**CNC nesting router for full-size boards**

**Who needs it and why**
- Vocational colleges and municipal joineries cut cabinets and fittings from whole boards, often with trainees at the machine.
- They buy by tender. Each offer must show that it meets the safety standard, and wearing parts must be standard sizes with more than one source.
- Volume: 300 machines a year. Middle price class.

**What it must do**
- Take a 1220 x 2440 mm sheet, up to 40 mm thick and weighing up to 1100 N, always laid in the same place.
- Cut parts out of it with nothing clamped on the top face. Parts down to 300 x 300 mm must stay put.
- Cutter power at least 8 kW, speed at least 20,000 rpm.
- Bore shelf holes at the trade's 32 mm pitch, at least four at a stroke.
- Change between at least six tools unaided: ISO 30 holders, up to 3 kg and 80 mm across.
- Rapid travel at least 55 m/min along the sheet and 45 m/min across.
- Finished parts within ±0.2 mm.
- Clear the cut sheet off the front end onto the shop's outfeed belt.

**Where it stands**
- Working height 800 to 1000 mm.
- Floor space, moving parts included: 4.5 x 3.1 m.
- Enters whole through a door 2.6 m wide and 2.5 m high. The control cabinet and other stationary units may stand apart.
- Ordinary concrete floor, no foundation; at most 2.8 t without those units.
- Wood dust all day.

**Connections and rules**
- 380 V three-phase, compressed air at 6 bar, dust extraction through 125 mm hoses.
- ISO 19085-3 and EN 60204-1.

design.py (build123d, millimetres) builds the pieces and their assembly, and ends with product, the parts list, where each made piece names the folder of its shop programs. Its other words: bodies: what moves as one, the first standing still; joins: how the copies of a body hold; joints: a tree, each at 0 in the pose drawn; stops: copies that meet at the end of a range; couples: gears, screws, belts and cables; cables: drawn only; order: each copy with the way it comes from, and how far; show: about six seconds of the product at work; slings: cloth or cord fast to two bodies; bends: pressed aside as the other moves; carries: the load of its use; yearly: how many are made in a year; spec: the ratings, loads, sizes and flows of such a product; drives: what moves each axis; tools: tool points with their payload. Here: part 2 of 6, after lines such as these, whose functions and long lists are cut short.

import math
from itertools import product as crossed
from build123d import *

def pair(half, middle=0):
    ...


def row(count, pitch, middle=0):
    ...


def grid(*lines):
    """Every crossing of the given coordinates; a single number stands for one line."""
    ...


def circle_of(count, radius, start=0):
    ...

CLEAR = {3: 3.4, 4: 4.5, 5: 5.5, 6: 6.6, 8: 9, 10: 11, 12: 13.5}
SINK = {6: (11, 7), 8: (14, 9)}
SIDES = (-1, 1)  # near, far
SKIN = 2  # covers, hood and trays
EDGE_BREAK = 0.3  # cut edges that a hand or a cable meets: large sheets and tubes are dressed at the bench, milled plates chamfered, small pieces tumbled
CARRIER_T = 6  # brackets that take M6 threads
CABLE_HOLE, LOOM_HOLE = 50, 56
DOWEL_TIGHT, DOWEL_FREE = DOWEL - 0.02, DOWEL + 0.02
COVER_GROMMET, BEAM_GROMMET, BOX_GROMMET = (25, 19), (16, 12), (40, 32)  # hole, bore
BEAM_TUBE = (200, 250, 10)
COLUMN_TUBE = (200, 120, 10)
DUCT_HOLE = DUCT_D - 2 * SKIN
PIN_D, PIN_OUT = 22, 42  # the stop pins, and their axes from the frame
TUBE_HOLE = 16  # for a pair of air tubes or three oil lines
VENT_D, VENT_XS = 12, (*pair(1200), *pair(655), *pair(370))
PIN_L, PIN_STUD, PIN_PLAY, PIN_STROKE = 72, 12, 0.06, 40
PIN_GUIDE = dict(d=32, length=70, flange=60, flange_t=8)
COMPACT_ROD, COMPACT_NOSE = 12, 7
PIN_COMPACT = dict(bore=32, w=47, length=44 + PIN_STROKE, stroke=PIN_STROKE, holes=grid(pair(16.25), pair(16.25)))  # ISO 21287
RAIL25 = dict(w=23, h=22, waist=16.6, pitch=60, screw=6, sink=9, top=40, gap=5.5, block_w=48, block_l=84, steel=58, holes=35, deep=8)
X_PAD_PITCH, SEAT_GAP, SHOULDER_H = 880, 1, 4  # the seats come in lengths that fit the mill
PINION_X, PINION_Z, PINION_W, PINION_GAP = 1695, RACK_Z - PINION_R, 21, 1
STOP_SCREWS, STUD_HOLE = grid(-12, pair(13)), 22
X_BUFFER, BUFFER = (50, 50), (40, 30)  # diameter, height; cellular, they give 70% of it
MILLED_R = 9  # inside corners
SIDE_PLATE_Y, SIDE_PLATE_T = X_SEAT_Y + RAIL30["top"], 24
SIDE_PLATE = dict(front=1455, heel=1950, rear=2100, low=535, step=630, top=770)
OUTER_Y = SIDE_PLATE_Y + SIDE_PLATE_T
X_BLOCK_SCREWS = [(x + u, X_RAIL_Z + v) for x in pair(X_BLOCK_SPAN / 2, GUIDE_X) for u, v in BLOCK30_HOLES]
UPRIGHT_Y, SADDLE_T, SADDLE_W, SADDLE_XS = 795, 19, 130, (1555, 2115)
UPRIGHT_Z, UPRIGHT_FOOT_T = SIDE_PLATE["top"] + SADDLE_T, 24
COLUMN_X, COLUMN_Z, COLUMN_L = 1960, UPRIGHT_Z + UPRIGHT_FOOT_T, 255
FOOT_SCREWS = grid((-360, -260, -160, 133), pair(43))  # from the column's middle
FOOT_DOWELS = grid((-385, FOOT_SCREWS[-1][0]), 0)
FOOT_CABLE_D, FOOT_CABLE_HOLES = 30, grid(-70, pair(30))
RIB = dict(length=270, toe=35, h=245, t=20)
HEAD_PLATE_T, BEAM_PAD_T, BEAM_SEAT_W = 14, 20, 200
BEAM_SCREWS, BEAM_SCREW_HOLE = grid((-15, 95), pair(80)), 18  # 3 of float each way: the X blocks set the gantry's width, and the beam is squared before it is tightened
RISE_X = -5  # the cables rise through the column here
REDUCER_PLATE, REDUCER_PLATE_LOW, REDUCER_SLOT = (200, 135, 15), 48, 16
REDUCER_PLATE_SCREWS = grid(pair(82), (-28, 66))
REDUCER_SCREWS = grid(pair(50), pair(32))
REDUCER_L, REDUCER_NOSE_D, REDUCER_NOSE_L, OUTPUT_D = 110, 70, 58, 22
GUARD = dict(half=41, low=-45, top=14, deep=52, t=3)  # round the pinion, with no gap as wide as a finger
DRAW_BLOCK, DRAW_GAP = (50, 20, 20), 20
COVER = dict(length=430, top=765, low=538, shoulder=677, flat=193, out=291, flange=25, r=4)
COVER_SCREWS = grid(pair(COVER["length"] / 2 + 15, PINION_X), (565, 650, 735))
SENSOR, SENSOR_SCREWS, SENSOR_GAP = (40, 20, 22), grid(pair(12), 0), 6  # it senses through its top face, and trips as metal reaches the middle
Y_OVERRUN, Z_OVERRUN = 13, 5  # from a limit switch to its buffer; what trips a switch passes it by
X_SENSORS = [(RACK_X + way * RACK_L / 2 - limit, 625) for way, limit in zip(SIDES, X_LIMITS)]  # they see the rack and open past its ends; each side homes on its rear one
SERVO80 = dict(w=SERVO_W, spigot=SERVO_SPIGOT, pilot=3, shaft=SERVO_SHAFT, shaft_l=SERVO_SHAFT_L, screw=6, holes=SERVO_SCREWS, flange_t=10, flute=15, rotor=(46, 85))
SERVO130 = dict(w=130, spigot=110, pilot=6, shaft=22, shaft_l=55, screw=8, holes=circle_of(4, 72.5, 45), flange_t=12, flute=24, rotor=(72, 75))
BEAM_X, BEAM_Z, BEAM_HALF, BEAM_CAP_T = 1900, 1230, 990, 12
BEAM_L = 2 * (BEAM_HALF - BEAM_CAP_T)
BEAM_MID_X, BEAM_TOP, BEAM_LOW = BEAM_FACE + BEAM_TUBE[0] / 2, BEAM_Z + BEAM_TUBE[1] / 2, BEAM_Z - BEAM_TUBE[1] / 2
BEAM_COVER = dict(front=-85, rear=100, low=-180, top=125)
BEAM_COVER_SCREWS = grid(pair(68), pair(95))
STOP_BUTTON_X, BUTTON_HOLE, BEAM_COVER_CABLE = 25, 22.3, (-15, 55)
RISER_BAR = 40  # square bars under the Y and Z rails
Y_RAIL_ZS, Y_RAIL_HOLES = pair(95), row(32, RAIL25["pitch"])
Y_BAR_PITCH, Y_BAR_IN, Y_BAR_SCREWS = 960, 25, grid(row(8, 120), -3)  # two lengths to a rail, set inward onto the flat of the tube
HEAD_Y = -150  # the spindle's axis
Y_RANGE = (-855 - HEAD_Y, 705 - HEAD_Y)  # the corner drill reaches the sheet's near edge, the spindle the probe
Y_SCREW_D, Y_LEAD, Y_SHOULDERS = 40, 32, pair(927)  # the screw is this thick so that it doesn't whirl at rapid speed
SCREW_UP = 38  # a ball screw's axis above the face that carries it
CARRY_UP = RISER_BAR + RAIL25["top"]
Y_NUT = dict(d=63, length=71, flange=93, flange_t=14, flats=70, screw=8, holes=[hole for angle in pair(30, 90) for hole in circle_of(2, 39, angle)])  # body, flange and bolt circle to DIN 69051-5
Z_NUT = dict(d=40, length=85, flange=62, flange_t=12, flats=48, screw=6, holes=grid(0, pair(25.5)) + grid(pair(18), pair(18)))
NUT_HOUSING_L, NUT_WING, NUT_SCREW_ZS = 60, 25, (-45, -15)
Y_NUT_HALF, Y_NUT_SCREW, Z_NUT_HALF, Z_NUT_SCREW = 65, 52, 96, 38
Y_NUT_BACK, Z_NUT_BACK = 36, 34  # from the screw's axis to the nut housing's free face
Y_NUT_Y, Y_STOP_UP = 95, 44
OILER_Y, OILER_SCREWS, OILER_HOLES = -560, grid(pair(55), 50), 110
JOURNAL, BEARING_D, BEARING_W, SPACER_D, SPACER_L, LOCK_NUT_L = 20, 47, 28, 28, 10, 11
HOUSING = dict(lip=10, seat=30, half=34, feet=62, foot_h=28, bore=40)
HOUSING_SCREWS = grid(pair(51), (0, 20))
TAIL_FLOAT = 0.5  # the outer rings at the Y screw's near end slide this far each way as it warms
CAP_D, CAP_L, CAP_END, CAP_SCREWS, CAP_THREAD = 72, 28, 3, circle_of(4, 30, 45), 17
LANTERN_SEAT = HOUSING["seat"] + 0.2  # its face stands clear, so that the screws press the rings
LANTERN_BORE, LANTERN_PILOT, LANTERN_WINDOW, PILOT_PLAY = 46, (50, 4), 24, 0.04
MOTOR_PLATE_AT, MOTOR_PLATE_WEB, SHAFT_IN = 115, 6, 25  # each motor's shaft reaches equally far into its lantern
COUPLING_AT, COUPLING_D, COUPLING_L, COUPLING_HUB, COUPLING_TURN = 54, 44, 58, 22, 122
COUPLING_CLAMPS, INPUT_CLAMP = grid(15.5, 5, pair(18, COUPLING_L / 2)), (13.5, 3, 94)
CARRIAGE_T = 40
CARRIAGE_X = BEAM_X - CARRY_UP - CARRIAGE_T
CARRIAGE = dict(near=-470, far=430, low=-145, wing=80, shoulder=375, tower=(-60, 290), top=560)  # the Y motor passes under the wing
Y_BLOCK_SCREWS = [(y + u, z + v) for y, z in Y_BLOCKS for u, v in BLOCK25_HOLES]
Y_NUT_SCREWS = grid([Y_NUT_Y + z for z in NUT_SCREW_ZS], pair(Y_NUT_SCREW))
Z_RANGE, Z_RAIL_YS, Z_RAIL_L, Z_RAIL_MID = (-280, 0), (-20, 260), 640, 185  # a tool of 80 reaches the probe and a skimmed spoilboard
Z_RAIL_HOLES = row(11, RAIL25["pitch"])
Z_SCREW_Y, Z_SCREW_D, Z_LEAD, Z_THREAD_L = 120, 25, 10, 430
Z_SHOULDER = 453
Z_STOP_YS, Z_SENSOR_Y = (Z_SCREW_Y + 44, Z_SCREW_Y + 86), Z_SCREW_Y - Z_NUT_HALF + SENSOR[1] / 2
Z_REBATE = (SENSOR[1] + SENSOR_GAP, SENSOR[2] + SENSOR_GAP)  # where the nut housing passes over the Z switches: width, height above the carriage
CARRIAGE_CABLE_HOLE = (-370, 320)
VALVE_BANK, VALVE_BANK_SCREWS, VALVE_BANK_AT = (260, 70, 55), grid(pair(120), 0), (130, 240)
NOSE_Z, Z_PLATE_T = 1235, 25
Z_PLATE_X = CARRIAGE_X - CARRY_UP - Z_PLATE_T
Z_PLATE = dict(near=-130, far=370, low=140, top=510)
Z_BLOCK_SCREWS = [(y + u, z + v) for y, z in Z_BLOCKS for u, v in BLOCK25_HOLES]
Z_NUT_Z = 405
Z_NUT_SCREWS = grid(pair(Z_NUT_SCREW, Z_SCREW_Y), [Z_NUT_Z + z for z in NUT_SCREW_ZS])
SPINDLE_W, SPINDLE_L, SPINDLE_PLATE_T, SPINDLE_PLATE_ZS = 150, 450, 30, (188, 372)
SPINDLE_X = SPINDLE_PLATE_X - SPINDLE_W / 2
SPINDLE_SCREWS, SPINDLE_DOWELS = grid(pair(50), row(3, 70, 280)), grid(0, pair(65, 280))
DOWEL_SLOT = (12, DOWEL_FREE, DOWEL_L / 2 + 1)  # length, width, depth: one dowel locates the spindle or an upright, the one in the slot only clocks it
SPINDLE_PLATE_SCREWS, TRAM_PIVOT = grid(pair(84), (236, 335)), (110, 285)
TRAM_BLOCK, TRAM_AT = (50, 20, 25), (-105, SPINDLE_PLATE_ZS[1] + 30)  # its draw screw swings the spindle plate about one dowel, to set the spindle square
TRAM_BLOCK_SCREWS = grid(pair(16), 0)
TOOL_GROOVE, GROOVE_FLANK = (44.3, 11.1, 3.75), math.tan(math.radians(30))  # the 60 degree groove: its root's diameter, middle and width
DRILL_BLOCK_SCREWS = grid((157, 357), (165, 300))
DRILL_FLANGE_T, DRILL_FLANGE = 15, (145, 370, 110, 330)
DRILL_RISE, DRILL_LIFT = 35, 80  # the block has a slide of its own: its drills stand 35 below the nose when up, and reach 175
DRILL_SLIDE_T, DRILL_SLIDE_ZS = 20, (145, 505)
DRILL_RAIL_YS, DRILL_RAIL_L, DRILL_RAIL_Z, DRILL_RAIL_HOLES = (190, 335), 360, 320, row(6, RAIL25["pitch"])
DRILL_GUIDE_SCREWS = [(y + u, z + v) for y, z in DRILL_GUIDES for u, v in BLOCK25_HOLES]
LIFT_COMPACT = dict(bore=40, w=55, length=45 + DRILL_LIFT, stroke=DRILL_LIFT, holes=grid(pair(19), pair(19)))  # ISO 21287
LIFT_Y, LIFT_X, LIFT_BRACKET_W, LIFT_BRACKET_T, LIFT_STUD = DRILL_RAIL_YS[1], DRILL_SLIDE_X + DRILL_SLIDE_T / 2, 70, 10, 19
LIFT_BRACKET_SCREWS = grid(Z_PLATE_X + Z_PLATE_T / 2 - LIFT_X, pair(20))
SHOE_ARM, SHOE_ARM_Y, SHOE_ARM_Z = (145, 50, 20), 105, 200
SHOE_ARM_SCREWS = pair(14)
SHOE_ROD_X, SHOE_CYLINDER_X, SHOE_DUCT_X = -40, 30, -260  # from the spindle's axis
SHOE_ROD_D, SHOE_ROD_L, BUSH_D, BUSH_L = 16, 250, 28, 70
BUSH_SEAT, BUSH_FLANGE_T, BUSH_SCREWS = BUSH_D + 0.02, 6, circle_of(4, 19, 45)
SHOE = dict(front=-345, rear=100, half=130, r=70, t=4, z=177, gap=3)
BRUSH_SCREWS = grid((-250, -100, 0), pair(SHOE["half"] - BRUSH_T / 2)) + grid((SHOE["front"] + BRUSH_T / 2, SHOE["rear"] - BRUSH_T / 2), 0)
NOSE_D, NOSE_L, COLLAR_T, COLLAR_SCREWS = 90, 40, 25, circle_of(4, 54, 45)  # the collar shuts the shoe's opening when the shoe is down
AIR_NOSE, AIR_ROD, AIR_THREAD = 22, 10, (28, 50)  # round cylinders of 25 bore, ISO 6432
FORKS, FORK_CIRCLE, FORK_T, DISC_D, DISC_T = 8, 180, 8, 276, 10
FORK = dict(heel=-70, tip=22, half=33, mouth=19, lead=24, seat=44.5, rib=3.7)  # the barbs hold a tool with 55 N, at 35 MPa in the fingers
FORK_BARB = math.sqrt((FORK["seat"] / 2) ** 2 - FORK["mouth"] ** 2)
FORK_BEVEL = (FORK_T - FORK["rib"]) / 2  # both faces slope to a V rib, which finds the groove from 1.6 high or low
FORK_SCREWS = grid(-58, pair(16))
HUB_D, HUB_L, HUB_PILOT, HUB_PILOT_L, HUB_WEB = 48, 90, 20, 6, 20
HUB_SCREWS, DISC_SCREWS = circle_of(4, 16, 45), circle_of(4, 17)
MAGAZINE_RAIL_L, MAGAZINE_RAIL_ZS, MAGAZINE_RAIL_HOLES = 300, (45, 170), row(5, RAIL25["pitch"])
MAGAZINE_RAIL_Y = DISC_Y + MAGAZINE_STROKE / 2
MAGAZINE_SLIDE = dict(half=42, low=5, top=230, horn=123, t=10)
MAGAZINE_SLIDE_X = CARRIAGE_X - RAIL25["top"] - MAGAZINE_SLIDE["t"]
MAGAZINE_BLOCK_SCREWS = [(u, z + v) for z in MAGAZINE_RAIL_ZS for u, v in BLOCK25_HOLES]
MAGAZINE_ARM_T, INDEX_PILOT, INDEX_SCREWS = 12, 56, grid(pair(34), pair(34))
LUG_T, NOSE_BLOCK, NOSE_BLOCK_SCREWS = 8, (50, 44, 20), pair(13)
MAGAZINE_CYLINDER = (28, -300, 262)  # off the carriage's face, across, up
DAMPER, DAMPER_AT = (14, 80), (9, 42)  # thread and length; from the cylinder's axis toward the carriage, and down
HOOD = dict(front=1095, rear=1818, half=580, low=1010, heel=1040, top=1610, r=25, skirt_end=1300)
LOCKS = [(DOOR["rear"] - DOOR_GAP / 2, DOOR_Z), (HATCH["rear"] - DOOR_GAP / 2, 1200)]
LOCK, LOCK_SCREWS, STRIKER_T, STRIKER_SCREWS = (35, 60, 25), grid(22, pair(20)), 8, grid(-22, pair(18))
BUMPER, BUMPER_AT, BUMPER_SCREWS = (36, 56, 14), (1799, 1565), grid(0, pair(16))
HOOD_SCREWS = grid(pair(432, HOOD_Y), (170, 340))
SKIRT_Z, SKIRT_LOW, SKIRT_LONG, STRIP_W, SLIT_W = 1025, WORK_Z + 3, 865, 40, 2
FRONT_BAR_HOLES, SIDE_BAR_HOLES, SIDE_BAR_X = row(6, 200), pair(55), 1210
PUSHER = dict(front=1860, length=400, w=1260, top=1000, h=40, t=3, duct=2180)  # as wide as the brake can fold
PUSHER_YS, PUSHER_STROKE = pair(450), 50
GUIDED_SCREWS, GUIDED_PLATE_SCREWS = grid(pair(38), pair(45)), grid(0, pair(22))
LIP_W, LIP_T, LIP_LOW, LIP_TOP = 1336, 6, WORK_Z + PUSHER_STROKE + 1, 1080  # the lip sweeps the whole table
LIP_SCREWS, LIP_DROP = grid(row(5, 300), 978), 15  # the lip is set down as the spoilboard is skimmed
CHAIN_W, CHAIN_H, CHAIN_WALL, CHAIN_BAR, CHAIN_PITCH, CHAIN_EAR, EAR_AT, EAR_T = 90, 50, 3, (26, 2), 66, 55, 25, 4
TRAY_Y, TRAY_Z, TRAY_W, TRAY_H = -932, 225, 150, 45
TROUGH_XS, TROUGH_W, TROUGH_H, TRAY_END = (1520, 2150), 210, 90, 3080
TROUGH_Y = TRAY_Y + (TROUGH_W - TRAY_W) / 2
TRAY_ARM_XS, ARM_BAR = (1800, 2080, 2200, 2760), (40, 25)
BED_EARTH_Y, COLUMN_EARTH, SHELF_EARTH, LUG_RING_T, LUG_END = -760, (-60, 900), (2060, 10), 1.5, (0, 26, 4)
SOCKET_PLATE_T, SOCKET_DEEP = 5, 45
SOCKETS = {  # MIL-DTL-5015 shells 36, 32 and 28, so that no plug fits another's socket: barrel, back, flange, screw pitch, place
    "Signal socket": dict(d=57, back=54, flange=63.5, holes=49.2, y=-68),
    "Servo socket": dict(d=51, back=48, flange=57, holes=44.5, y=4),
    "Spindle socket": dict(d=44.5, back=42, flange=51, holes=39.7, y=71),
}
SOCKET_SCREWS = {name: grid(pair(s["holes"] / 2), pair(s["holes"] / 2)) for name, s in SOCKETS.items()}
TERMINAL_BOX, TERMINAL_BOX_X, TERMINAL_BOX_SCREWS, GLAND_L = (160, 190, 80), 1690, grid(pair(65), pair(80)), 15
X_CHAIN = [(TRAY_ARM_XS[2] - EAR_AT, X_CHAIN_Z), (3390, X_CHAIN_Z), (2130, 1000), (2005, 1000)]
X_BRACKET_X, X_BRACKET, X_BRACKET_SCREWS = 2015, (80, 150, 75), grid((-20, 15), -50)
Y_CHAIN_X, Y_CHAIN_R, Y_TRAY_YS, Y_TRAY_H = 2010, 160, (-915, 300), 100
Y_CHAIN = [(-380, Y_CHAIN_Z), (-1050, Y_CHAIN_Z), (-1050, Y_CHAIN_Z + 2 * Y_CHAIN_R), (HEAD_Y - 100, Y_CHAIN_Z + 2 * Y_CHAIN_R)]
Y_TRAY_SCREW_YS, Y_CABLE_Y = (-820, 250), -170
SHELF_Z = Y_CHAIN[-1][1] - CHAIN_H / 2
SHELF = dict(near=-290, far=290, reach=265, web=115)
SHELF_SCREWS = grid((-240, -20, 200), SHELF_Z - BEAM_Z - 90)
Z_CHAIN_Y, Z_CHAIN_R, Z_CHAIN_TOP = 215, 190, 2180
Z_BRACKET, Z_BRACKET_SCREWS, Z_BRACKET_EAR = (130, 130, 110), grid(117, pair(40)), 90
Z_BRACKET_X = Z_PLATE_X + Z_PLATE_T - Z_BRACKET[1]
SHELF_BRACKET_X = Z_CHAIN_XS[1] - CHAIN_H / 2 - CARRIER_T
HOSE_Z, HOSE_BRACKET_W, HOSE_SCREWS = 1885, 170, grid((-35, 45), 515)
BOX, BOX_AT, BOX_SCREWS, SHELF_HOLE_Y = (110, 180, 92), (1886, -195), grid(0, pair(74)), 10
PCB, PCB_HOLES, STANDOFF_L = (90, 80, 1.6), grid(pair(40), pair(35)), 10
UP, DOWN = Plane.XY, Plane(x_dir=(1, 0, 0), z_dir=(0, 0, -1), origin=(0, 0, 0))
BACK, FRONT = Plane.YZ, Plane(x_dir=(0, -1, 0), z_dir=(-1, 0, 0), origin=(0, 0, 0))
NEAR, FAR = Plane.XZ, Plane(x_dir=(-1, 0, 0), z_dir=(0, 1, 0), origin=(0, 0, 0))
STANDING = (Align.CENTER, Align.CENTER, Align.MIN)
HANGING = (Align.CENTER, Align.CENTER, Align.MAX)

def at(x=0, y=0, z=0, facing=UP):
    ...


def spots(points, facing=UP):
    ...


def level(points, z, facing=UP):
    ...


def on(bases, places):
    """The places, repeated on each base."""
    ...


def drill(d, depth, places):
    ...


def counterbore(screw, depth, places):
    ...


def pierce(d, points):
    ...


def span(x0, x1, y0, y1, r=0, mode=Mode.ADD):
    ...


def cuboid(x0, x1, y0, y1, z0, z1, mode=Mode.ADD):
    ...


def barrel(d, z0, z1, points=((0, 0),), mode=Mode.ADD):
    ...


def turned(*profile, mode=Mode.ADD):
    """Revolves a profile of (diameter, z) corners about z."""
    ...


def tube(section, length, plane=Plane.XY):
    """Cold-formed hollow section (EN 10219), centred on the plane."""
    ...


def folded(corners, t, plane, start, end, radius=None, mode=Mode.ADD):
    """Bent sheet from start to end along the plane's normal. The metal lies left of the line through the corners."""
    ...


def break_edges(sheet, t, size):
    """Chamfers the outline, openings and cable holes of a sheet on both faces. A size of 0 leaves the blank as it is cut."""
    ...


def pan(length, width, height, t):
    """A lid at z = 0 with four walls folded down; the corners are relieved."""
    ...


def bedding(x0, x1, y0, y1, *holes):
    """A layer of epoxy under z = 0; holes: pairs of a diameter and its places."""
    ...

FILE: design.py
def make_pin_guide():
    g = PIN_GUIDE
    with BuildPart() as guide:
        turned((PIN_D + 1, 0), (g["flange"], 0), (g["flange"], g["flange_t"]), (g["d"], g["flange_t"]), (g["d"], g["length"] - 1), (g["d"] - 2, g["length"]), (PIN_D, g["length"]), (PIN_D, 0.5))
        drill(CLEAR[6], g["flange_t"], level(PIN_COMPACT["holes"], g["flange_t"]))
    return guide.part


def make_stop_pin():
    d = PIN_D - PIN_PLAY
    with BuildPart() as pin:
        turned((0, -PIN_STUD), (6.4, -PIN_STUD), (8, 0.8 - PIN_STUD), (8, -2.5), (6.2, -2.5), (6.2, 0), (d, 0), (d, PIN_L - 1.5), (d - 3, PIN_L), (0, PIN_L))
        drill(5, PIN_D, [at(PIN_D / 2, 0, PIN_L - 35, BACK)])  # for a tommy bar
    return pin.part


# ---------------------------------------------------------------- Trough and trays
def channel(width, height, length):
    folded([(-width / 2, height), (-width / 2, 0), (width / 2, 0), (width / 2, height)], SKIN, Plane.YZ, 0, length)


def make_cable_trough(edge=EDGE_BREAK):
    with BuildPart() as trough:
        channel(TROUGH_W, TROUGH_H, TROUGH_XS[1] - TROUGH_XS[0])
        drill(CLEAR[6], SKIN, level(grid([x - TROUGH_XS[0] for x in TRAY_ARM_XS[:2]], pair(CHAIN_EAR, TRAY_Y - TROUGH_Y)), SKIN))
        drill(CLEAR[5], SKIN, level([(TERMINAL_BOX_X - TROUGH_XS[0] + u, v) for u, v in TERMINAL_BOX_SCREWS], SKIN))
        break_edges(trough, SKIN, edge)
    return trough.part


def make_socket_plate():
    with BuildPart() as plate:
        with BuildSketch():
            span(*pair(TROUGH_W / 2), 0, TROUGH_H, 4)
            for name, size in SOCKETS.items():
                pierce(size["back"] + 0.5, [(size["y"], TROUGH_H / 2)])
                pierce(4, [(size["y"] + u, TROUGH_H / 2 + v) for u, v in SOCKET_SCREWS[name]])
        extrude(amount=SOCKET_PLATE_T)
    return plate.part


def make_x_chain_tray(edge=EDGE_BREAK):
    with BuildPart() as tray:
        channel(TRAY_W, TRAY_H, TRAY_END - TROUGH_XS[1])
        drill(CLEAR[6], SKIN, level(grid([x - TROUGH_XS[1] for x in TRAY_ARM_XS[2:]], pair(CHAIN_EAR)), SKIN))
        break_edges(tray, SKIN, edge)
    return tray.part


Y_TRAY_HOLE_YS = (*Y_TRAY_SCREW_YS, Y_CHAIN[0][0] - EAR_AT)


def make_y_chain_tray(edge=EDGE_BREAK):
    with BuildPart() as tray:
        channel(TRAY_W, Y_TRAY_H, Y_TRAY_YS[1] - Y_TRAY_YS[0])
        with BuildSketch(Plane.XZ):  # the walls flare toward the loop
            Polygon((0, Y_TRAY_H), (0, 10), (70, 10), align=None)
        extrude(amount=TRAY_W, both=True, mode=Mode.SUBTRACT)
        drill(CLEAR[6], SKIN, level(grid([y - Y_TRAY_YS[0] for y in Y_TRAY_HOLE_YS], pair(CHAIN_EAR)), SKIN))
        drill(LOOM_HOLE + 10, SKIN, [at(Y_CABLE_Y - Y_TRAY_YS[0], 0, SKIN)])
        break_edges(tray, SKIN, edge)
    return tray.part


def make_x_chain_bracket():
    w, reach, h = X_BRACKET
    with BuildPart() as bracket:
        folded([(0, -h), (0, 0), (-reach, 0)], CARRIER_T, Plane.YZ, *pair(w / 2))
        drill(CLEAR[6], CARRIER_T, spots([(u, 0, v) for u, v in X_BRACKET_SCREWS], FAR))
        drill(6, CARRIER_T, level(grid(X_CHAIN[-1][0] + EAR_AT - X_BRACKET_X, pair(CHAIN_EAR, TRAY_Y + UPRIGHT_Y + COLUMN_TUBE[1] / 2)), 0))
    return bracket.part


def make_z_chain_bracket():
    w, reach, h = Z_BRACKET
    with BuildPart() as bracket:
        folded([(0, h), (0, 0), (reach, 0)], CARRIER_T, Plane.XZ, *pair(w / 2))
        drill(CLEAR[6], CARRIER_T, level(Z_BRACKET_SCREWS, CARRIER_T))
        drill(6, CARRIER_T, spots(grid(0, pair(CHAIN_EAR), Z_BRACKET_EAR), FRONT))
    return bracket.part


SHELF_X = CARRIAGE_X + CARRIAGE_T


def make_chain_shelf(edge=EDGE_BREAK):
    """Behind the carriage: it carries the Y chain's end, the Z chain's foot and the board."""
    box = (BOX_AT[0] - SHELF_X, BOX_AT[1])
    with BuildPart() as shelf:
        folded([(SHELF["reach"], 0), (0, 0), (0, -SHELF["web"])], CARRIER_T, Plane.XZ, -SHELF["far"], -SHELF["near"])
        drill(CLEAR[8], CARRIER_T, spots([(0, y, BEAM_Z + z - SHELF_Z) for y, z in SHELF_SCREWS], FRONT))
        drill(6, CARRIER_T, level(grid(pair(CHAIN_EAR, Y_CHAIN_X - SHELF_X), Y_CHAIN[-1][0] - EAR_AT - HEAD_Y), 0))
        drill(6, CARRIER_T, level([(SHELF_BRACKET_X - SHELF_X + u, Z_CHAIN_Y + v) for u, v in Z_BRACKET_SCREWS], 0))
        drill(5, CARRIER_T, level([(box[0] + u, box[1] + v) for u, v in BOX_SCREWS], 0))
        drill(3, CARRIER_T, level([(box[0] + u, box[1] + v) for u, v in PCB_HOLES], 0))
        drill(6, CARRIER_T, [at(SHELF_EARTH[0] - SHELF_X, SHELF_EARTH[1], 0)])
        drill(CABLE_HOLE, CARRIER_T, [at(box[0], SHELF_HOLE_Y, 0)])
        break_edges(shelf, CARRIER_T, edge)
    return shelf.part


def make_board_cover():
    length, width, height = BOX
    with BuildPart() as cover:
        pan(length, width, height, SKIN)
        drill(CLEAR[5], SKIN, level(BOX_SCREWS, 0))
        drill(BOX_GROMMET[0], SKIN, [at()])  # the leads loop out of the top
    return cover.part


def make_head_board():
    with BuildPart() as board:
        with BuildSketch():
            Rectangle(*PCB[:2])
            pierce(3.2, PCB_HOLES)
        extrude(amount=PCB[2])
    return board.part


def make_hose_bracket():
    with BuildPart() as bracket:
        with BuildSketch():
            span(*pair(HOSE_BRACKET_W / 2), BEAM_Z + HOSE_SCREWS[0][1] - 30 - HOSE_Z, HOSE_BRACKET_W / 2, 25)
            pierce(DUCT_HOLE, [(0, 0)])
            pierce(CLEAR[8], [(y, BEAM_Z + z - HOSE_Z) for y, z in HOSE_SCREWS])
        extrude(amount=CARRIER_T)
    return bracket.part


# ---------------------------------------------------------------- Gantry
def from_pinion(points):
    return [(x - PINION_X, z - PINION_Z) for x, z in points]


def make_side_plate():
    """Every hole goes through, so one piece serves both sides."""
    s = SIDE_PLATE
    with BuildPart() as plate:
        with BuildSketch():
            Polygon(*from_pinion([(s["front"], s["low"]), (s["heel"], s["low"]), (s["heel"], s["step"] - 20), (s["rear"], s["step"] + 50), (s["rear"], s["top"]), (s["front"], s["top"])]), align=None)
            pierce(REDUCER_NOSE_D + 10, [(0, 0)])
            pierce(CLEAR[8], from_pinion(X_BLOCK_SCREWS))
            pierce(8, REDUCER_PLATE_SCREWS)
            pierce(6, from_pinion(COVER_SCREWS))
            pierce(4, from_pinion([(x + u, z) for x, z in X_SENSORS for u, _ in SENSOR_SCREWS]))
        extrude(amount=SIDE_PLATE_T)
    return plate.part


def saddle(thickness, hole, dowel, dowels, edge=0):
    """The joint's face is milled, and its holes are drilled and reamed, after welding."""
    with BuildPart() as plate:
        with BuildSketch():
            span(*[x - COLUMN_X for x in SADDLE_XS], *pair(SADDLE_W / 2), 10)
            pierce(hole, FOOT_SCREWS)
            pierce(dowel, dowels)
            pierce(FOOT_CABLE_D, FOOT_CABLE_HOLES)
            pierce(SINK[6][0], grid(PINION_X - COLUMN_X, pair(OUTER_Y + REDUCER_PLATE[2] / 2 - UPRIGHT_Y)))  # to reach the draw screw
        extrude(amount=thickness)
        if edge:
            chamfer(plate.faces().sort_by(Axis.Z)[-1].outer_wire().edges(), edge)
    return plate.part


def make_saddle_plate():
    return saddle(SADDLE_T, 12, DOWEL_TIGHT, FOOT_DOWELS)


def make_upright_foot(edge=EDGE_BREAK):
    """The rear dowel enters a reamed hole, the front one a slot in the sole."""
    with BuildPart() as foot:
        add(saddle(UPRIGHT_FOOT_T, CLEAR[12], DOWEL_FREE, FOOT_DOWELS[1:], edge))
        with BuildSketch():
            with Locations(FOOT_DOWELS[0]):
                SlotOverall(*DOWEL_SLOT[:2])
        extrude(amount=DOWEL_SLOT[2], mode=Mode.SUBTRACT)
    return foot.part


def make_near_column():
    w, h, wall = COLUMN_TUBE
    middle = COLUMN_Z + COLUMN_L / 2
    with BuildPart() as column:
        tube(COLUMN_TUBE, COLUMN_L)
        drill(LOOM_HOLE, wall, [at(RISE_X, -h / 2, X_CHAIN[-1][1] - middle, NEAR)])
        drill(6, wall, [at(COLUMN_EARTH[0], -h / 2, COLUMN_EARTH[1] - middle, NEAR)])
        drill(6, wall, spots([(X_BRACKET_X - COLUMN_X + u, -h / 2, X_CHAIN[-1][1] - CHAIN_H / 2 + v - middle) for u, v in X_BRACKET_SCREWS], NEAR))
    return column.part


def make_far_column():
    with BuildPart() as column:
        tube(COLUMN_TUBE, COLUMN_L)
    return column.part


def make_upright_rib():
    with BuildPart() as rib:
        with BuildSketch():
            Polygon((-RIB["length"], 0), (0, 0), (0, RIB["h"]), (-10, RIB["h"]), (-RIB["length"], RIB["toe"]), align=None)
        extrude(amount=RIB["t"])
    return rib.part


BEAM_SEAT_XS = (BEAM_X - COLUMN_X + 5, BEAM_SCREWS[-1][0] + 25)


def beam_seat(front, thickness, hole):
    with BuildPart() as plate:
        with BuildSketch():
            span(front, BEAM_SEAT_XS[1], *pair(BEAM_SEAT_W / 2), 10)
            pierce(hole, BEAM_SCREWS)
            pierce(LOOM_HOLE + 10, [(RISE_X, 0)])
        extrude(amount=thickness)
    return plate.part


def make_upright_head():
    return beam_seat(-COLUMN_TUBE[0] / 2, HEAD_PLATE_T, BEAM_SCREW_HOLE)


def make_beam_pad():
    return beam_seat(BEAM_SEAT_XS[0], BEAM_PAD_T, 12)


def make_beam_bedding():
    """It takes up the tilt of the welded pad, with the beam levelled to the X rails."""
    return bedding(*BEAM_SEAT_XS, *pair(BEAM_SEAT_W / 2), (BEAM_SCREW_HOLE, BEAM_SCREWS), (LOOM_HOLE + 10, [(RISE_X, 0)]))


Y_NUT_ENDS = (Y_NUT_Y - NUT_HOUSING_L, Y_NUT_Y + NUT_WING)
Y_STOP_YS = [HEAD_Y + end + face + way * BUFFER[1] for end, face, way in zip(Y_RANGE, Y_NUT_ENDS, SIDES)]
Y_SENSORS = [(face + way * (BUFFER[1] + Y_OVERRUN), Y_STOP_UP) for face, way in zip(Y_NUT_ENDS, SIDES)]  # on the carriage's back; they see the stop blocks
Y_HOUSING_YS = (Y_SHOULDERS[0] + TAIL_FLOAT, Y_SHOULDERS[1])
PUSHER_HOLES = 100


def make_beam():
    w, h, wall = BEAM_TUBE
    housings = [(-w / 2, y + way * z, v) for y, way in zip(Y_HOUSING_YS, SIDES) for v, z in HOUSING_SCREWS]
    bars = [(-w / 2, y + u, z + way * v) for y in pair(Y_BAR_PITCH / 2) for z, way in zip(Y_RAIL_ZS, SIDES) for u, v in Y_BAR_SCREWS]
    stops = [(-w / 2, y - way * u, Y_STOP_UP + v) for y, way in zip(Y_STOP_YS, SIDES) for u, v in STOP_SCREWS]
    with BuildPart() as beam:
        tube(BEAM_TUBE, BEAM_L, Plane.XZ)
        drill(8, wall, spots(housings + bars + stops, FRONT))
        drill(6, wall, level(grid(pair(CHAIN_EAR, Y_CHAIN_X - BEAM_MID_X), Y_TRAY_HOLE_YS), h / 2))
        drill(LOOM_HOLE, wall, [at(Y_CHAIN_X - BEAM_MID_X, Y_CABLE_Y, h / 2), *level(grid(COLUMN_X + RISE_X - BEAM_MID_X, pair(UPRIGHT_Y)), -h / 2, DOWN)])
        drill(8, wall, level([(u, y + v) for y in PUSHER_YS for u, v in GUIDED_SCREWS], -h / 2, DOWN))
        drill(TUBE_HOLE, wall, level(grid(0, [y + way * PUSHER_HOLES for y in PUSHER_YS for way in SIDES]), -h / 2, DOWN))
        drill(6, wall, spots([(w / 2, OILER_Y + u, v) for u, v in OILER_SCREWS], BACK))
        drill(VENT_D, wall, [at(w / 2, OILER_Y - OILER_HOLES, 0, BACK)])
        drill(TUBE_HOLE, wall, [at(w / 2, OILER_Y + OILER_HOLES, 0, BACK)])
    return beam.part


def make_beam_cap():
    w, h, wall = BEAM_TUBE
    with BuildPart() as cap:
        with BuildSketch():
            RectangleRounded(w, h, 2 * wall)
            span(-30, 65, *pair(75), 15, Mode.SUBTRACT)
            pierce(6, BEAM_COVER_SCREWS)
        extrude(amount=BEAM_CAP_T)
    return cap.part


def make_beam_cover(edge=EDGE_BREAK):
    c = BEAM_COVER
    with BuildPart() as cover:
        with BuildSketch():
            span(c["front"], c["rear"], c["low"], c["top"], 6)
            pierce(CLEAR[6], BEAM_COVER_SCREWS)
            pierce(BUTTON_HOLE, [(STOP_BUTTON_X, 0)])
            pierce(BEAM_GROMMET[0], [BEAM_COVER_CABLE])  # for the Y motor's cable
        extrude(amount=SKIN)
        break_edges(cover, SKIN, edge)
    return cover.part


def make_y_rail_bar():
    """Milled with a shoulder for the rail. All four are clamped to one ground setting frame while their bedding cures."""
    length, top = Y_BAR_PITCH - SEAT_GAP, RISER_BAR
    with BuildPart() as bar:
        cuboid(*pair(length / 2), -Y_BAR_IN, RISER_BAR - Y_BAR_IN, 0, top)
        cuboid(*pair(length / 2), -Y_BAR_IN, -RAIL25["w"] / 2, top, top + SHOULDER_H)
        drill(6, 18, level(grid(row(Y_BAR_PITCH // RAIL25["pitch"], RAIL25["pitch"]), 0), top))
        counterbore(8, top, level(Y_BAR_SCREWS, top))
    return bar.part


def make_y_bar_bedding():
    return bedding(*pair((Y_BAR_PITCH - SEAT_GAP) / 2), -Y_BAR_IN, BEAM_TUBE[1] / 2 - 2 * BEAM_TUBE[2] - Y_RAIL_ZS[1], (CLEAR[8], Y_BAR_SCREWS))


def make_housing_bedding():
    """Under each end of the Y screw, which is set parallel to the rails."""
    return bedding(*pair(HOUSING["feet"]), -HOUSING["lip"], HOUSING["seat"], (CLEAR[8], HOUSING_SCREWS))


def make_reducer_plate():
    w, h, t = REDUCER_PLATE
    with BuildPart() as plate:
        with BuildSketch():
            span(*pair(w / 2), -REDUCER_PLATE_LOW, h - REDUCER_PLATE_LOW, 8)
            pierce(REDUCER_NOSE_D + 0.04, [(0, 0)])
            pierce(6, REDUCER_SCREWS)
            with Locations(*REDUCER_PLATE_SCREWS):  # the slots let the draw screw set the mesh
                SlotOverall(REDUCER_SLOT, CLEAR[8], rotation=90, mode=Mode.SUBTRACT)
        extrude(amount=t)
        drill(6, 20, [at(0, h - REDUCER_PLATE_LOW, t / 2, FAR)])
    return plate.part


def make_pinion_guard():
    g = GUARD
    with BuildPart() as guard:
        folded([(-g["half"], g["top"]), (-g["half"], g["low"]), (g["half"], g["low"]), (g["half"], g["top"])], g["t"], Plane.XY, -g["deep"], 0)
    return guard.part


def make_draw_block():
    w, h, out = DRAW_BLOCK
    with BuildPart() as block:
        cuboid(*pair(w / 2), 0, h, 0, out)
        drill(CLEAR[6], h, [at(0, h, REDUCER_PLATE[2] / 2, FAR)])
    return block.part


COVER_OUTLINE = [(0, COVER["low"] - PINION_Z), (COVER["out"], COVER["low"] - PINION_Z), (COVER["out"], COVER["shoulder"] - PINION_Z), (COVER["flat"], COVER["top"] - PINION_Z), (0, COVER["top"] - PINION_Z)]


def cover_inlet(side):
    cable_x, cable_y = FOOT_CABLE_HOLES[1]
    return at(side * (COLUMN_X + cable_x - PINION_X), UPRIGHT_Y + cable_y - OUTER_Y, COVER["top"] - PINION_Z)


def drive_cover(side, edge):
    """Along x, standing out toward +y from the side plate."""
    with BuildPart() as cover:
        folded(COVER_OUTLINE[1:], SKIN, Plane.YZ, *pair(COVER["length"] / 2 - SKIN), radius=COVER["r"])
        drill(COVER_GROMMET[0], SKIN, [cover_inlet(side)])
        x, y, z = cover_inlet(side).position  # the grommet squeezes out through a notch, so the cover comes off its cable
        cuboid(*pair(COVER_GROMMET[1] / 2, x), 0, y, z - SKIN, z, Mode.SUBTRACT)
        break_edges(cover, SKIN, edge)
    return cover.part


def make_near_drive_cover(edge=EDGE_BREAK):
    return drive_cover(-1, edge)


def make_far_drive_cover(edge=EDGE_BREAK):
    return drive_cover(1, edge)


def make_cover_floor():
    with BuildPart() as floor:
        with BuildSketch():
            span(*pair(COVER["length"] / 2 - SKIN), 2 * SKIN, COVER["out"] - SKIN)
        extrude(amount=SKIN)
    return floor.part


def cover_end(way):
    x = COVER["length"] / 2
    corners = [(way * (x + COVER["flange"]), 0), (way * (x - SKIN), 0), (way * (x - SKIN), COVER["out"])]
    with BuildPart() as end:
        folded(corners[::-way], SKIN, Plane.XY, COVER_OUTLINE[0][1], COVER_OUTLINE[-1][1])
        with BuildSketch(Plane.YZ) as outline:
            Polygon(*COVER_OUTLINE, align=None)
            fillet([v for v in outline.vertices() if v.X > 1 and v.Y > 0], COVER["r"] + SKIN)
        extrude(amount=COVER["length"], both=True, mode=Mode.INTERSECT)
        drill(CLEAR[6], SKIN, spots([(u, 0, v) for u, v in from_pinion(COVER_SCREWS) if way * u > 0], NEAR))
    return end.part


def make_left_cover_end():
    return cover_end(-1)


def make_right_cover_end():
    return cover_end(1)


def make_pusher(edge=EDGE_BREAK):
    p = PUSHER
    middle = p["front"] + p["length"] / 2
    with BuildPart() as pusher:
        pan(p["length"], p["w"], p["h"], p["t"])
        drill(DUCT_HOLE, p["t"], [at(p["duct"] - middle, 0, 0)])
        drill(CLEAR[8], p["t"], level([(BEAM_MID_X - middle + u, y + v) for y in PUSHER_YS for u, v in GUIDED_PLATE_SCREWS], 0))
        drill(CLEAR[6], p["t"], spots([(-p["length"] / 2, y, z - p["top"]) for y, z in LIP_SCREWS], FRONT))
        break_edges(pusher, p["t"], edge)
    return pusher.part


def make_pusher_lip():
    with BuildPart() as lip:
        with BuildSketch():
            span(*pair(LIP_W / 2), 0, LIP_TOP - LIP_LOW, 5)
            with Locations(*[(y, z - LIP_LOW + LIP_DROP / 2) for y, z in LIP_SCREWS]):
                SlotCenterToCenter(LIP_DROP, CLEAR[6], rotation=90, mode=Mode.SUBTRACT)
        extrude(amount=LIP_T)
    return lip.part


# ---------------------------------------------------------------- Ball screw mounts: z along the screw, +x toward the face that carries it
LANTERN_WINDOWS = [(-CAP_D / 2, 0, COUPLING_AT + z) for *_, z in COUPLING_CLAMPS]


def make_bearing_housing():
    h = HOUSING
    foot = SCREW_UP - h["foot_h"]
    with BuildPart() as housing:
        with BuildSketch(Plane.XY.offset(-h["lip"])) as outline:
            span(-h["half"], SCREW_UP, *pair(h["half"]))
            span(foot, SCREW_UP, *pair(h["feet"]))
            fillet(outline.vertices().sort_by_distance((foot, 0))[:2], MILLED_R)
            chamfer(outline.vertices().group_by(Axis.X)[0], 8)
        extrude(amount=h["lip"] + h["seat"])
        barrel(h["bore"], -h["lip"], 0, mode=Mode.SUBTRACT)
        turned((0, 0), (BEARING_D, 0), (BEARING_D, h["seat"] - 0.5), (BEARING_D + 1, h["seat"]), (0, h["seat"]), mode=Mode.SUBTRACT)
        drill(CLEAR[5], h["lip"] + h["seat"], level(CAP_SCREWS, h["seat"]))
        drill(CLEAR[8], h["foot_h"], spots([(foot, v, z) for v, z in HOUSING_SCREWS], FRONT))
    return housing.part


def make_bearing_cap():
    """Shuts the Y screw's floating end; its spigot stands clear of the outer rings."""
    seat, foot, spigot = HOUSING["seat"], BEARING_W + 2 * TAIL_FLOAT, BEARING_D - 0.1
    top = seat + CAP_L
    with BuildPart() as cap:
        turned((HOUSING["bore"], foot), (spigot - 0.6, foot), (spigot, foot + 0.3), (spigot, seat), (CAP_D, seat), (CAP_D, top - 1), (CAP_D - 2, top), (0, top), (0, top - CAP_END), (HOUSING["bore"], top - CAP_END))
        drill(5, CAP_THREAD, level(CAP_SCREWS, seat, DOWN))
    return cap.part


def make_motor_lantern():
    """One spigot enters the bearing's seat and presses the outer rings, the other centres the motor plate: motor and screw share an axis."""
    spigot, pilot, top = BEARING_D - PILOT_PLAY, LANTERN_PILOT[0], MOTOR_PLATE_AT + LANTERN_PILOT[1]
    with BuildPart() as lantern:
        turned((HOUSING["bore"], BEARING_W), (spigot - 0.6, BEARING_W), (spigot, BEARING_W + 0.3), (spigot, LANTERN_SEAT), (CAP_D, LANTERN_SEAT), (CAP_D, MOTOR_PLATE_AT), (pilot, MOTOR_PLATE_AT),
               (pilot, top - 0.5), (pilot - 1, top), (LANTERN_BORE, top), (LANTERN_BORE, BEARING_W + SPACER_L), (HOUSING["bore"], BEARING_W + SPACER_L))
        drill(5, CAP_THREAD, level(CAP_SCREWS, LANTERN_SEAT, DOWN) + level(CAP_SCREWS, MOTOR_PLATE_AT))
        drill(LANTERN_WINDOW, CAP_D / 2, spots(LANTERN_WINDOWS, FRONT))  # to reach the coupling's screws
    return lantern.part


def make_bearing_spacer():
    with BuildPart() as spacer:
        turned((JOURNAL + 0.2, 0), (SPACER_D, 0), (SPACER_D, SPACER_L), (JOURNAL + 0.2, SPACER_L))
    return spacer.part


def motor_plate(size):
    t = size["shaft_l"] - SHAFT_IN
    with BuildPart() as plate:
        with BuildSketch():
            RectangleRounded(size["w"], size["w"], 5)
            pierce(LANTERN_PILOT[0] + PILOT_PLAY, [(0, 0)])
            pierce(size["screw"], size["holes"])
            pierce(CLEAR[5], CAP_SCREWS)
        extrude(amount=t)
        barrel(size["spigot"] + PILOT_PLAY, MOTOR_PLATE_WEB, t, mode=Mode.SUBTRACT)
    return plate.part

def make_y_motor_plate():
    return motor_plate(SERVO130)


def make_motor_plate():
    return motor_plate(SERVO80)


def nut_housing(nut, half, back, screw, wing):
    face = SCREW_UP - CARRY_UP
    with BuildPart() as housing:
        cuboid(face, back, -half, half, -NUT_HOUSING_L, wing)
        if wing:  # the flange lies sunk between two wings, which meet the buffers
            cuboid(face, SCREW_UP, *pair(nut["flange"] / 2 + 1), 0, wing, Mode.SUBTRACT)
        barrel(nut["d"] + 0.5, -NUT_HOUSING_L, 0, mode=Mode.SUBTRACT)
        drill(nut["screw"], 22, level(nut["holes"], 0))
        drill(8, 22, spots(grid(face, pair(screw), NUT_SCREW_ZS), FRONT))
    return housing.part


def make_y_nut_housing():
    return nut_housing(Y_NUT, Y_NUT_HALF, Y_NUT_BACK, Y_NUT_SCREW, NUT_WING)


def make_z_nut_housing():
    with BuildPart() as housing:
        add(nut_housing(Z_NUT, Z_NUT_HALF, Z_NUT_BACK, Z_NUT_SCREW, 0))
        cuboid(SCREW_UP - Z_REBATE[1], SCREW_UP, -Z_NUT_HALF, Z_REBATE[0] - Z_NUT_HALF, -NUT_HOUSING_L, 0, Mode.SUBTRACT)
    return housing.part


# ---------------------------------------------------------------- Head: plates are drawn across and up, their front face at z = 0
Z_NUT_TOP = NOSE_Z + Z_NUT_Z - BEAM_Z
Z_NUT_ENDS = (Z_NUT_TOP - NUT_HOUSING_L + Z_RANGE[0], Z_NUT_TOP + Z_RANGE[1])
Z_STOP_ZS = [end + way * BUFFER[1] for end, way in zip(Z_NUT_ENDS, SIDES)]
Z_SENSORS = [(Z_SENSOR_Y, end - way * Z_OVERRUN) for end, way in zip(Z_NUT_ENDS, SIDES)]  # under the nut housing's near end
NOSE_BLOCK_HOLES = grid(MAGAZINE_CYLINDER[1] + NOSE_BLOCK[2] / 2, [MAGAZINE_CYLINDER[2] + v for v in NOSE_BLOCK_SCREWS])


def make_carriage():
    c, t = CARRIAGE, CARRIAGE_T
    with BuildPart() as carriage:
        with BuildSketch() as outline:
            span(c["near"], c["tower"][1], c["low"], c["shoulder"])
            span(c["near"], c["far"], c["wing"], c["shoulder"])
            span(*c["tower"], c["low"], c["top"])
            fillet(outline.vertices(), 12)
            pierce(CABLE_HOLE, [CARRIAGE_CABLE_HOLE])
            pierce(CLEAR[6], HOOD_SCREWS + NOSE_BLOCK_HOLES)
        extrude(amount=t)
        counterbore(6, t, level(Y_BLOCK_SCREWS, 0, DOWN))
        counterbore(8, t, level(Y_NUT_SCREWS, 0, DOWN))
        drill(6, 18, level(grid(Z_RAIL_YS, [Z_RAIL_MID + z for z in Z_RAIL_HOLES]) + grid([MAGAZINE_RAIL_Y + y for y in MAGAZINE_RAIL_HOLES], MAGAZINE_RAIL_ZS), 0, DOWN))
        drill(8, 22, level([(Z_SCREW_Y + v, Z_SHOULDER + z) for v, z in HOUSING_SCREWS] + [(y + v, z - way * u) for y, z, way in zip(Z_STOP_YS, Z_STOP_ZS, SIDES) for u, v in STOP_SCREWS], 0, DOWN))
        drill(4, 13, level([(y, z + u) for y, z in Z_SENSORS for u, _ in SENSOR_SCREWS], 0, DOWN))
        drill(4, 13, level([(y + u, z) for y, z in Y_SENSORS for u, _ in SENSOR_SCREWS], t))
        drill(8, 22, level(SHELF_SCREWS + HOSE_SCREWS, t))
        drill(5, 15, level([(VALVE_BANK_AT[0] + u, VALVE_BANK_AT[1] + v) for u, v in VALVE_BANK_SCREWS], t))
    return carriage.part


def make_z_rail_bar():
    with BuildPart() as bar:
        Box(Z_RAIL_L, RISER_BAR, RISER_BAR, align=STANDING)
        drill(CLEAR[6], RISER_BAR, level(grid(Z_RAIL_HOLES, 0), RISER_BAR))
    return bar.part


def make_z_plate():
    p, t = Z_PLATE, Z_PLATE_T
    with BuildPart() as plate:
        with BuildSketch():
            span(p["near"], p["far"], p["low"], p["top"], 10)
            pierce(8, SPINDLE_PLATE_SCREWS)
            pierce(DOWEL_TIGHT, [TRAM_PIVOT])
        extrude(amount=t)
        counterbore(6, t, level(Z_BLOCK_SCREWS, 0, DOWN))
        counterbore(8, t, level(Z_NUT_SCREWS, 0, DOWN))
        drill(6, 18, spots([(Z_CHAIN_Y + v, p["top"], Z_BRACKET_X + u - Z_PLATE_X) for u, v in Z_BRACKET_SCREWS], FAR))
        drill(8, 22, spots([(LIFT_Y + v, p["top"], t / 2) for _, v in LIFT_BRACKET_SCREWS], FAR))
        drill(6, 18, level(grid(DRILL_RAIL_YS, [DRILL_RAIL_Z + z for z in DRILL_RAIL_HOLES]) + [(TRAM_AT[0] + u, TRAM_AT[1]) for u, _ in TRAM_BLOCK_SCREWS], 0, DOWN))
    return plate.part


def make_drill_slide():
    t = DRILL_SLIDE_T
    with BuildPart() as slide:
        with BuildSketch():
            span(*DRILL_FLANGE[:2], *DRILL_SLIDE_ZS, 10)
            pierce(8, [(y, z + DRILL_RISE) for y, z in DRILL_BLOCK_SCREWS])
        extrude(amount=t)
        counterbore(6, t, level(DRILL_GUIDE_SCREWS, 0, DOWN))
        drill(10, LIFT_STUD + 5, [at(LIFT_Y, DRILL_SLIDE_ZS[1], t / 2, FAR)])  # M10 x 1.25, for the cylinder's rod
    return slide.part


def make_lift_bracket():
    with BuildPart() as bracket:
        with BuildSketch():
            span(-LIFT_BRACKET_W / 2, Z_PLATE_X + Z_PLATE_T - LIFT_X, *pair(LIFT_BRACKET_W / 2), 5)
            pierce(COMPACT_ROD + 4, [(0, 0)])
            pierce(CLEAR[6], LIFT_COMPACT["holes"])
            pierce(CLEAR[8], LIFT_BRACKET_SCREWS)
        extrude(amount=LIFT_BRACKET_T)
    return bracket.part


def make_tram_block():
    w, h, out = TRAM_BLOCK
    with BuildPart() as block:
        Box(w, h, out, align=HANGING)
        drill(CLEAR[6], out, level(TRAM_BLOCK_SCREWS, 0))
        drill(CLEAR[6], h, [at(0, h / 2, -SPINDLE_PLATE_T / 2, FAR)])
    return block.part


SHOE_ARM_HOLES = [(y + u, SHOE_ARM_Z + SHOE_ARM[2] / 2) for y in pair(SHOE_ARM_Y) for u in SHOE_ARM_SCREWS]


def make_spindle_plate():
    t = SPINDLE_PLATE_T
    with BuildPart() as plate:
        with BuildSketch():
            span(*pair(-Z_PLATE["near"]), *SPINDLE_PLATE_ZS, 10)
            pierce(CLEAR[8], SPINDLE_PLATE_SCREWS)
            pierce(DOWEL_FREE, [SPINDLE_DOWELS[0], TRAM_PIVOT])
        extrude(amount=t)
        with BuildSketch():
            with Locations(SPINDLE_DOWELS[1]):
                SlotOverall(*DOWEL_SLOT[:2], rotation=90)
        extrude(amount=DOWEL_SLOT[2], mode=Mode.SUBTRACT)
        counterbore(8, t, level(SPINDLE_SCREWS, t))
        counterbore(6, t, level(SHOE_ARM_HOLES, t))
        drill(6, 22, [at(TRAM_AT[0], SPINDLE_PLATE_ZS[1], t / 2, FAR)])
    return plate.part


def shoe_arm(cylinder):
    length, w, t = SHOE_ARM
    back = SPINDLE_W / 2
    with BuildPart() as arm:
        with BuildSketch() as outline:
            span(back - length, back, *pair(w / 2))
            fillet(outline.vertices().group_by(Axis.X)[0], 15)
            pierce(BUSH_SEAT, [(SHOE_ROD_X, 0)])
            if cylinder:
                pierce(AIR_NOSE, [(SHOE_CYLINDER_X, 0)])
        extrude(amount=t)
        drill(6, 22, spots(grid(back, SHOE_ARM_SCREWS, t / 2), BACK))
        drill(4, 14, level([(SHOE_ROD_X + u, v) for u, v in BUSH_SCREWS], 0, DOWN))
    return arm.part


def make_shoe_guide_arm():
    return shoe_arm(False)


def make_shoe_cylinder_arm():
    return shoe_arm(True)


def shoe_outline(inset, mode=Mode.ADD):
    span(SHOE["front"] + inset, SHOE["rear"] - inset, *pair(SHOE["half"] - inset), SHOE["r"] - inset, mode)


def make_dust_shoe(edge=EDGE_BREAK):
    """It rises round the spindle, to just under the spindle plate, for a tool change."""
    with BuildPart() as shoe:
        with BuildSketch():
            shoe_outline(0)
            span(*pair(SPINDLE_W / 2 + SHOE["gap"]), *pair(SPINDLE_W / 2 + SHOE["gap"]), 12 + SHOE["gap"], Mode.SUBTRACT)
            pierce(DUCT_HOLE, [(SHOE_DUCT_X, 0)])
            pierce(CLEAR[8], grid(SHOE_ROD_X, pair(SHOE_ARM_Y)))
            pierce(CLEAR[10], [(SHOE_CYLINDER_X, SHOE_ARM_Y)])
            pierce(CLEAR[4], BRUSH_SCREWS)
        extrude(amount=SHOE["t"])
        break_edges(shoe, SHOE["t"], edge)
    return shoe.part


def make_nose_collar():
    with BuildPart() as collar:
        with BuildSketch():
            RectangleRounded(SPINDLE_W, SPINDLE_W, 12)
            pierce(NOSE_D + 1, [(0, 0)])
            pierce(CLEAR[5], COLLAR_SCREWS)
        extrude(amount=COLLAR_T)
    return collar.part


def make_shoe_rod():
    with BuildPart() as rod:
        barrel(SHOE_ROD_D, 0, SHOE_ROD_L)
        drill(8, 20, [at(facing=DOWN)])
    return rod.part


def make_magazine_slide():
    s = MAGAZINE_SLIDE
    with BuildPart() as slide:
        with BuildSketch():
            Polygon((-s["half"], s["low"]), (s["half"], s["low"]), (s["half"], s["top"] - 70), (s["horn"], s["top"] - 25), (s["horn"], s["top"]), (-s["half"], s["top"]), align=None)
            pierce(CLEAR[6], MAGAZINE_BLOCK_SCREWS)
        extrude(amount=s["t"])
    return slide.part


def make_magazine_arm():
    half = MAGAZINE_SLIDE["half"] + 2
    with BuildPart() as arm:
        with BuildSketch() as outline:
            span(-half, MAGAZINE_SLIDE_X - SPINDLE_X, -half, half)
            fillet(outline.vertices().group_by(Axis.X)[0], 8)
            pierce(INDEX_PILOT + 0.4, [(0, 0)])
            pierce(5, INDEX_SCREWS)
        extrude(amount=MAGAZINE_ARM_T)
    return arm.part


def make_magazine_rib():
    with BuildPart() as rib:
        with BuildSketch():
            Polygon((-105, 0), (0, 0), (0, 95), (-10, 95), (-105, 10), align=None)
        extrude(amount=LUG_T)
    return rib.part


def make_magazine_lug():
    out, _, up = MAGAZINE_CYLINDER
    with BuildPart() as lug:
        with BuildSketch():
            span(MAGAZINE_SLIDE_X - CARRIAGE_X + out, 20, MAGAZINE_SLIDE["top"] - up, 18, 2)
            span(MAGAZINE_SLIDE_X + MAGAZINE_SLIDE["t"] - CARRIAGE_X + out, 20, -DAMPER_AT[1] - 14, 18, 2)  # reaches down behind the slide to meet the damper
            pierce(CLEAR[10], [(0, 0)])
        extrude(amount=LUG_T)
    return lug.part


def make_cylinder_block():
    length, w, t = NOSE_BLOCK
    out = MAGAZINE_CYLINDER[0]
    with BuildPart() as block:
        cuboid(out - length, out, *pair(w / 2), 0, t)
        cuboid(DAMPER_AT[0] - 19, out, 0, DAMPER_AT[1] + 16, 0, t)  # carries the damper behind the magazine's slide
        drill(AIR_NOSE, t, [at(z=t)])
        drill(DAMPER[0], t, [at(*DAMPER_AT, t)])
        drill(6, 15, spots(grid(out, NOSE_BLOCK_SCREWS, t / 2), BACK))
    return block.part


def make_disc_hub():
    with BuildPart() as hub:
        turned((0, -HUB_PILOT_L), (HUB_PILOT - 1.2, -HUB_PILOT_L), (HUB_PILOT - 0.2, 0.5 - HUB_PILOT_L), (HUB_PILOT - 0.2, 0), (HUB_D, 0), (HUB_D, HUB_L), (0, HUB_L))
        drill(CLEAR[5], HUB_WEB, level(HUB_SCREWS, HUB_L))
        drill(10, HUB_L - HUB_WEB, level(HUB_SCREWS, 0, DOWN))
        drill(5, 15, level(DISC_SCREWS, 0, DOWN))
    return hub.part


FORK_PLACES = [Rot(0, 0, 90 + 360 * k / FORKS) * Pos(FORK_CIRCLE, 0, DISC_T) for k in range(FORKS)]


def make_tool_disc():
    with BuildPart() as disc:
        with BuildSketch():
            Circle(DISC_D / 2)
            pierce(HUB_PILOT, [(0, 0)])
            pierce(CLEAR[5], DISC_SCREWS)
            pierce(36, circle_of(FORKS, 72, 180 / FORKS))
            pierce(5, [tuple(place.position)[:2] for place in on(FORK_PLACES, level(FORK_SCREWS, 0))])
        extrude(amount=DISC_T)
    return disc.part


def fork_mouth(out, z):
    """The way in, from the barbs to past the tips, widened by out."""
    slope = (FORK["lead"] - FORK["mouth"]) / (FORK["tip"] - FORK_BARB)
    jaw = [(x, FORK["mouth"] + slope * (x - FORK_BARB) + out * math.hypot(1, slope)) for x in (0, FORK["tip"] + 1)]
    with BuildSketch(Plane.XY.offset(z)) as mouth:
        Polygon(*[(x, -y) for x, y in jaw], *jaw[::-1], align=None)
    return mouth.sketch


def make_tool_fork():
    """Seat and fingers carry a 60 degree rib for the groove of an ISO 7388-1 size 30 holder."""
    flare = FORK_BEVEL / GROOVE_FLANK
    steps = [(flare, 0), (0, FORK_BEVEL), (0, FORK_T - FORK_BEVEL), (flare, FORK_T)]
    mouth = [fork_mouth(*step) for step in steps]
    with BuildPart() as fork:
        with BuildSketch():
            span(FORK["heel"], FORK["tip"], *pair(FORK["half"]), 3)
            with Locations(*grid(-26, pair(19))):  # slots that let the fingers spring
                SlotOverall(46, 8, mode=Mode.SUBTRACT)
            pierce(CLEAR[5], FORK_SCREWS)
        extrude(amount=FORK_T)
        turned((0, 0), *[(FORK["seat"] + 2 * out, z) for out, z in steps], (0, FORK_T), mode=Mode.SUBTRACT)
        loft(mouth, ruled=True, mode=Mode.SUBTRACT)
    return fork.part


# ---------------------------------------------------------------- Hood: drawn from the middle of its lower front edge
def on_side(points):
    return [(x - HOOD["front"], z - HOOD["low"]) for x, z in points]


def on_front(points):
    return [(y, z - HOOD["low"]) for y, z in points]


FRONT_SKIRT_HOLES = on_front(grid(FRONT_BAR_HOLES, SKIRT_Z))
SIDE_SKIRT_HOLES = on_side([(SIDE_BAR_X + u, SKIRT_Z) for u in SIDE_BAR_HOLES])
BUMPER_HOLES = on_side([(BUMPER_AT[0] + u, BUMPER_AT[1] + v) for u, v in BUMPER_SCREWS])


def lock_holes(k):
    return on_side([(LOCKS[k][0] + u, LOCKS[k][1] + v) for u, v in LOCK_SCREWS])
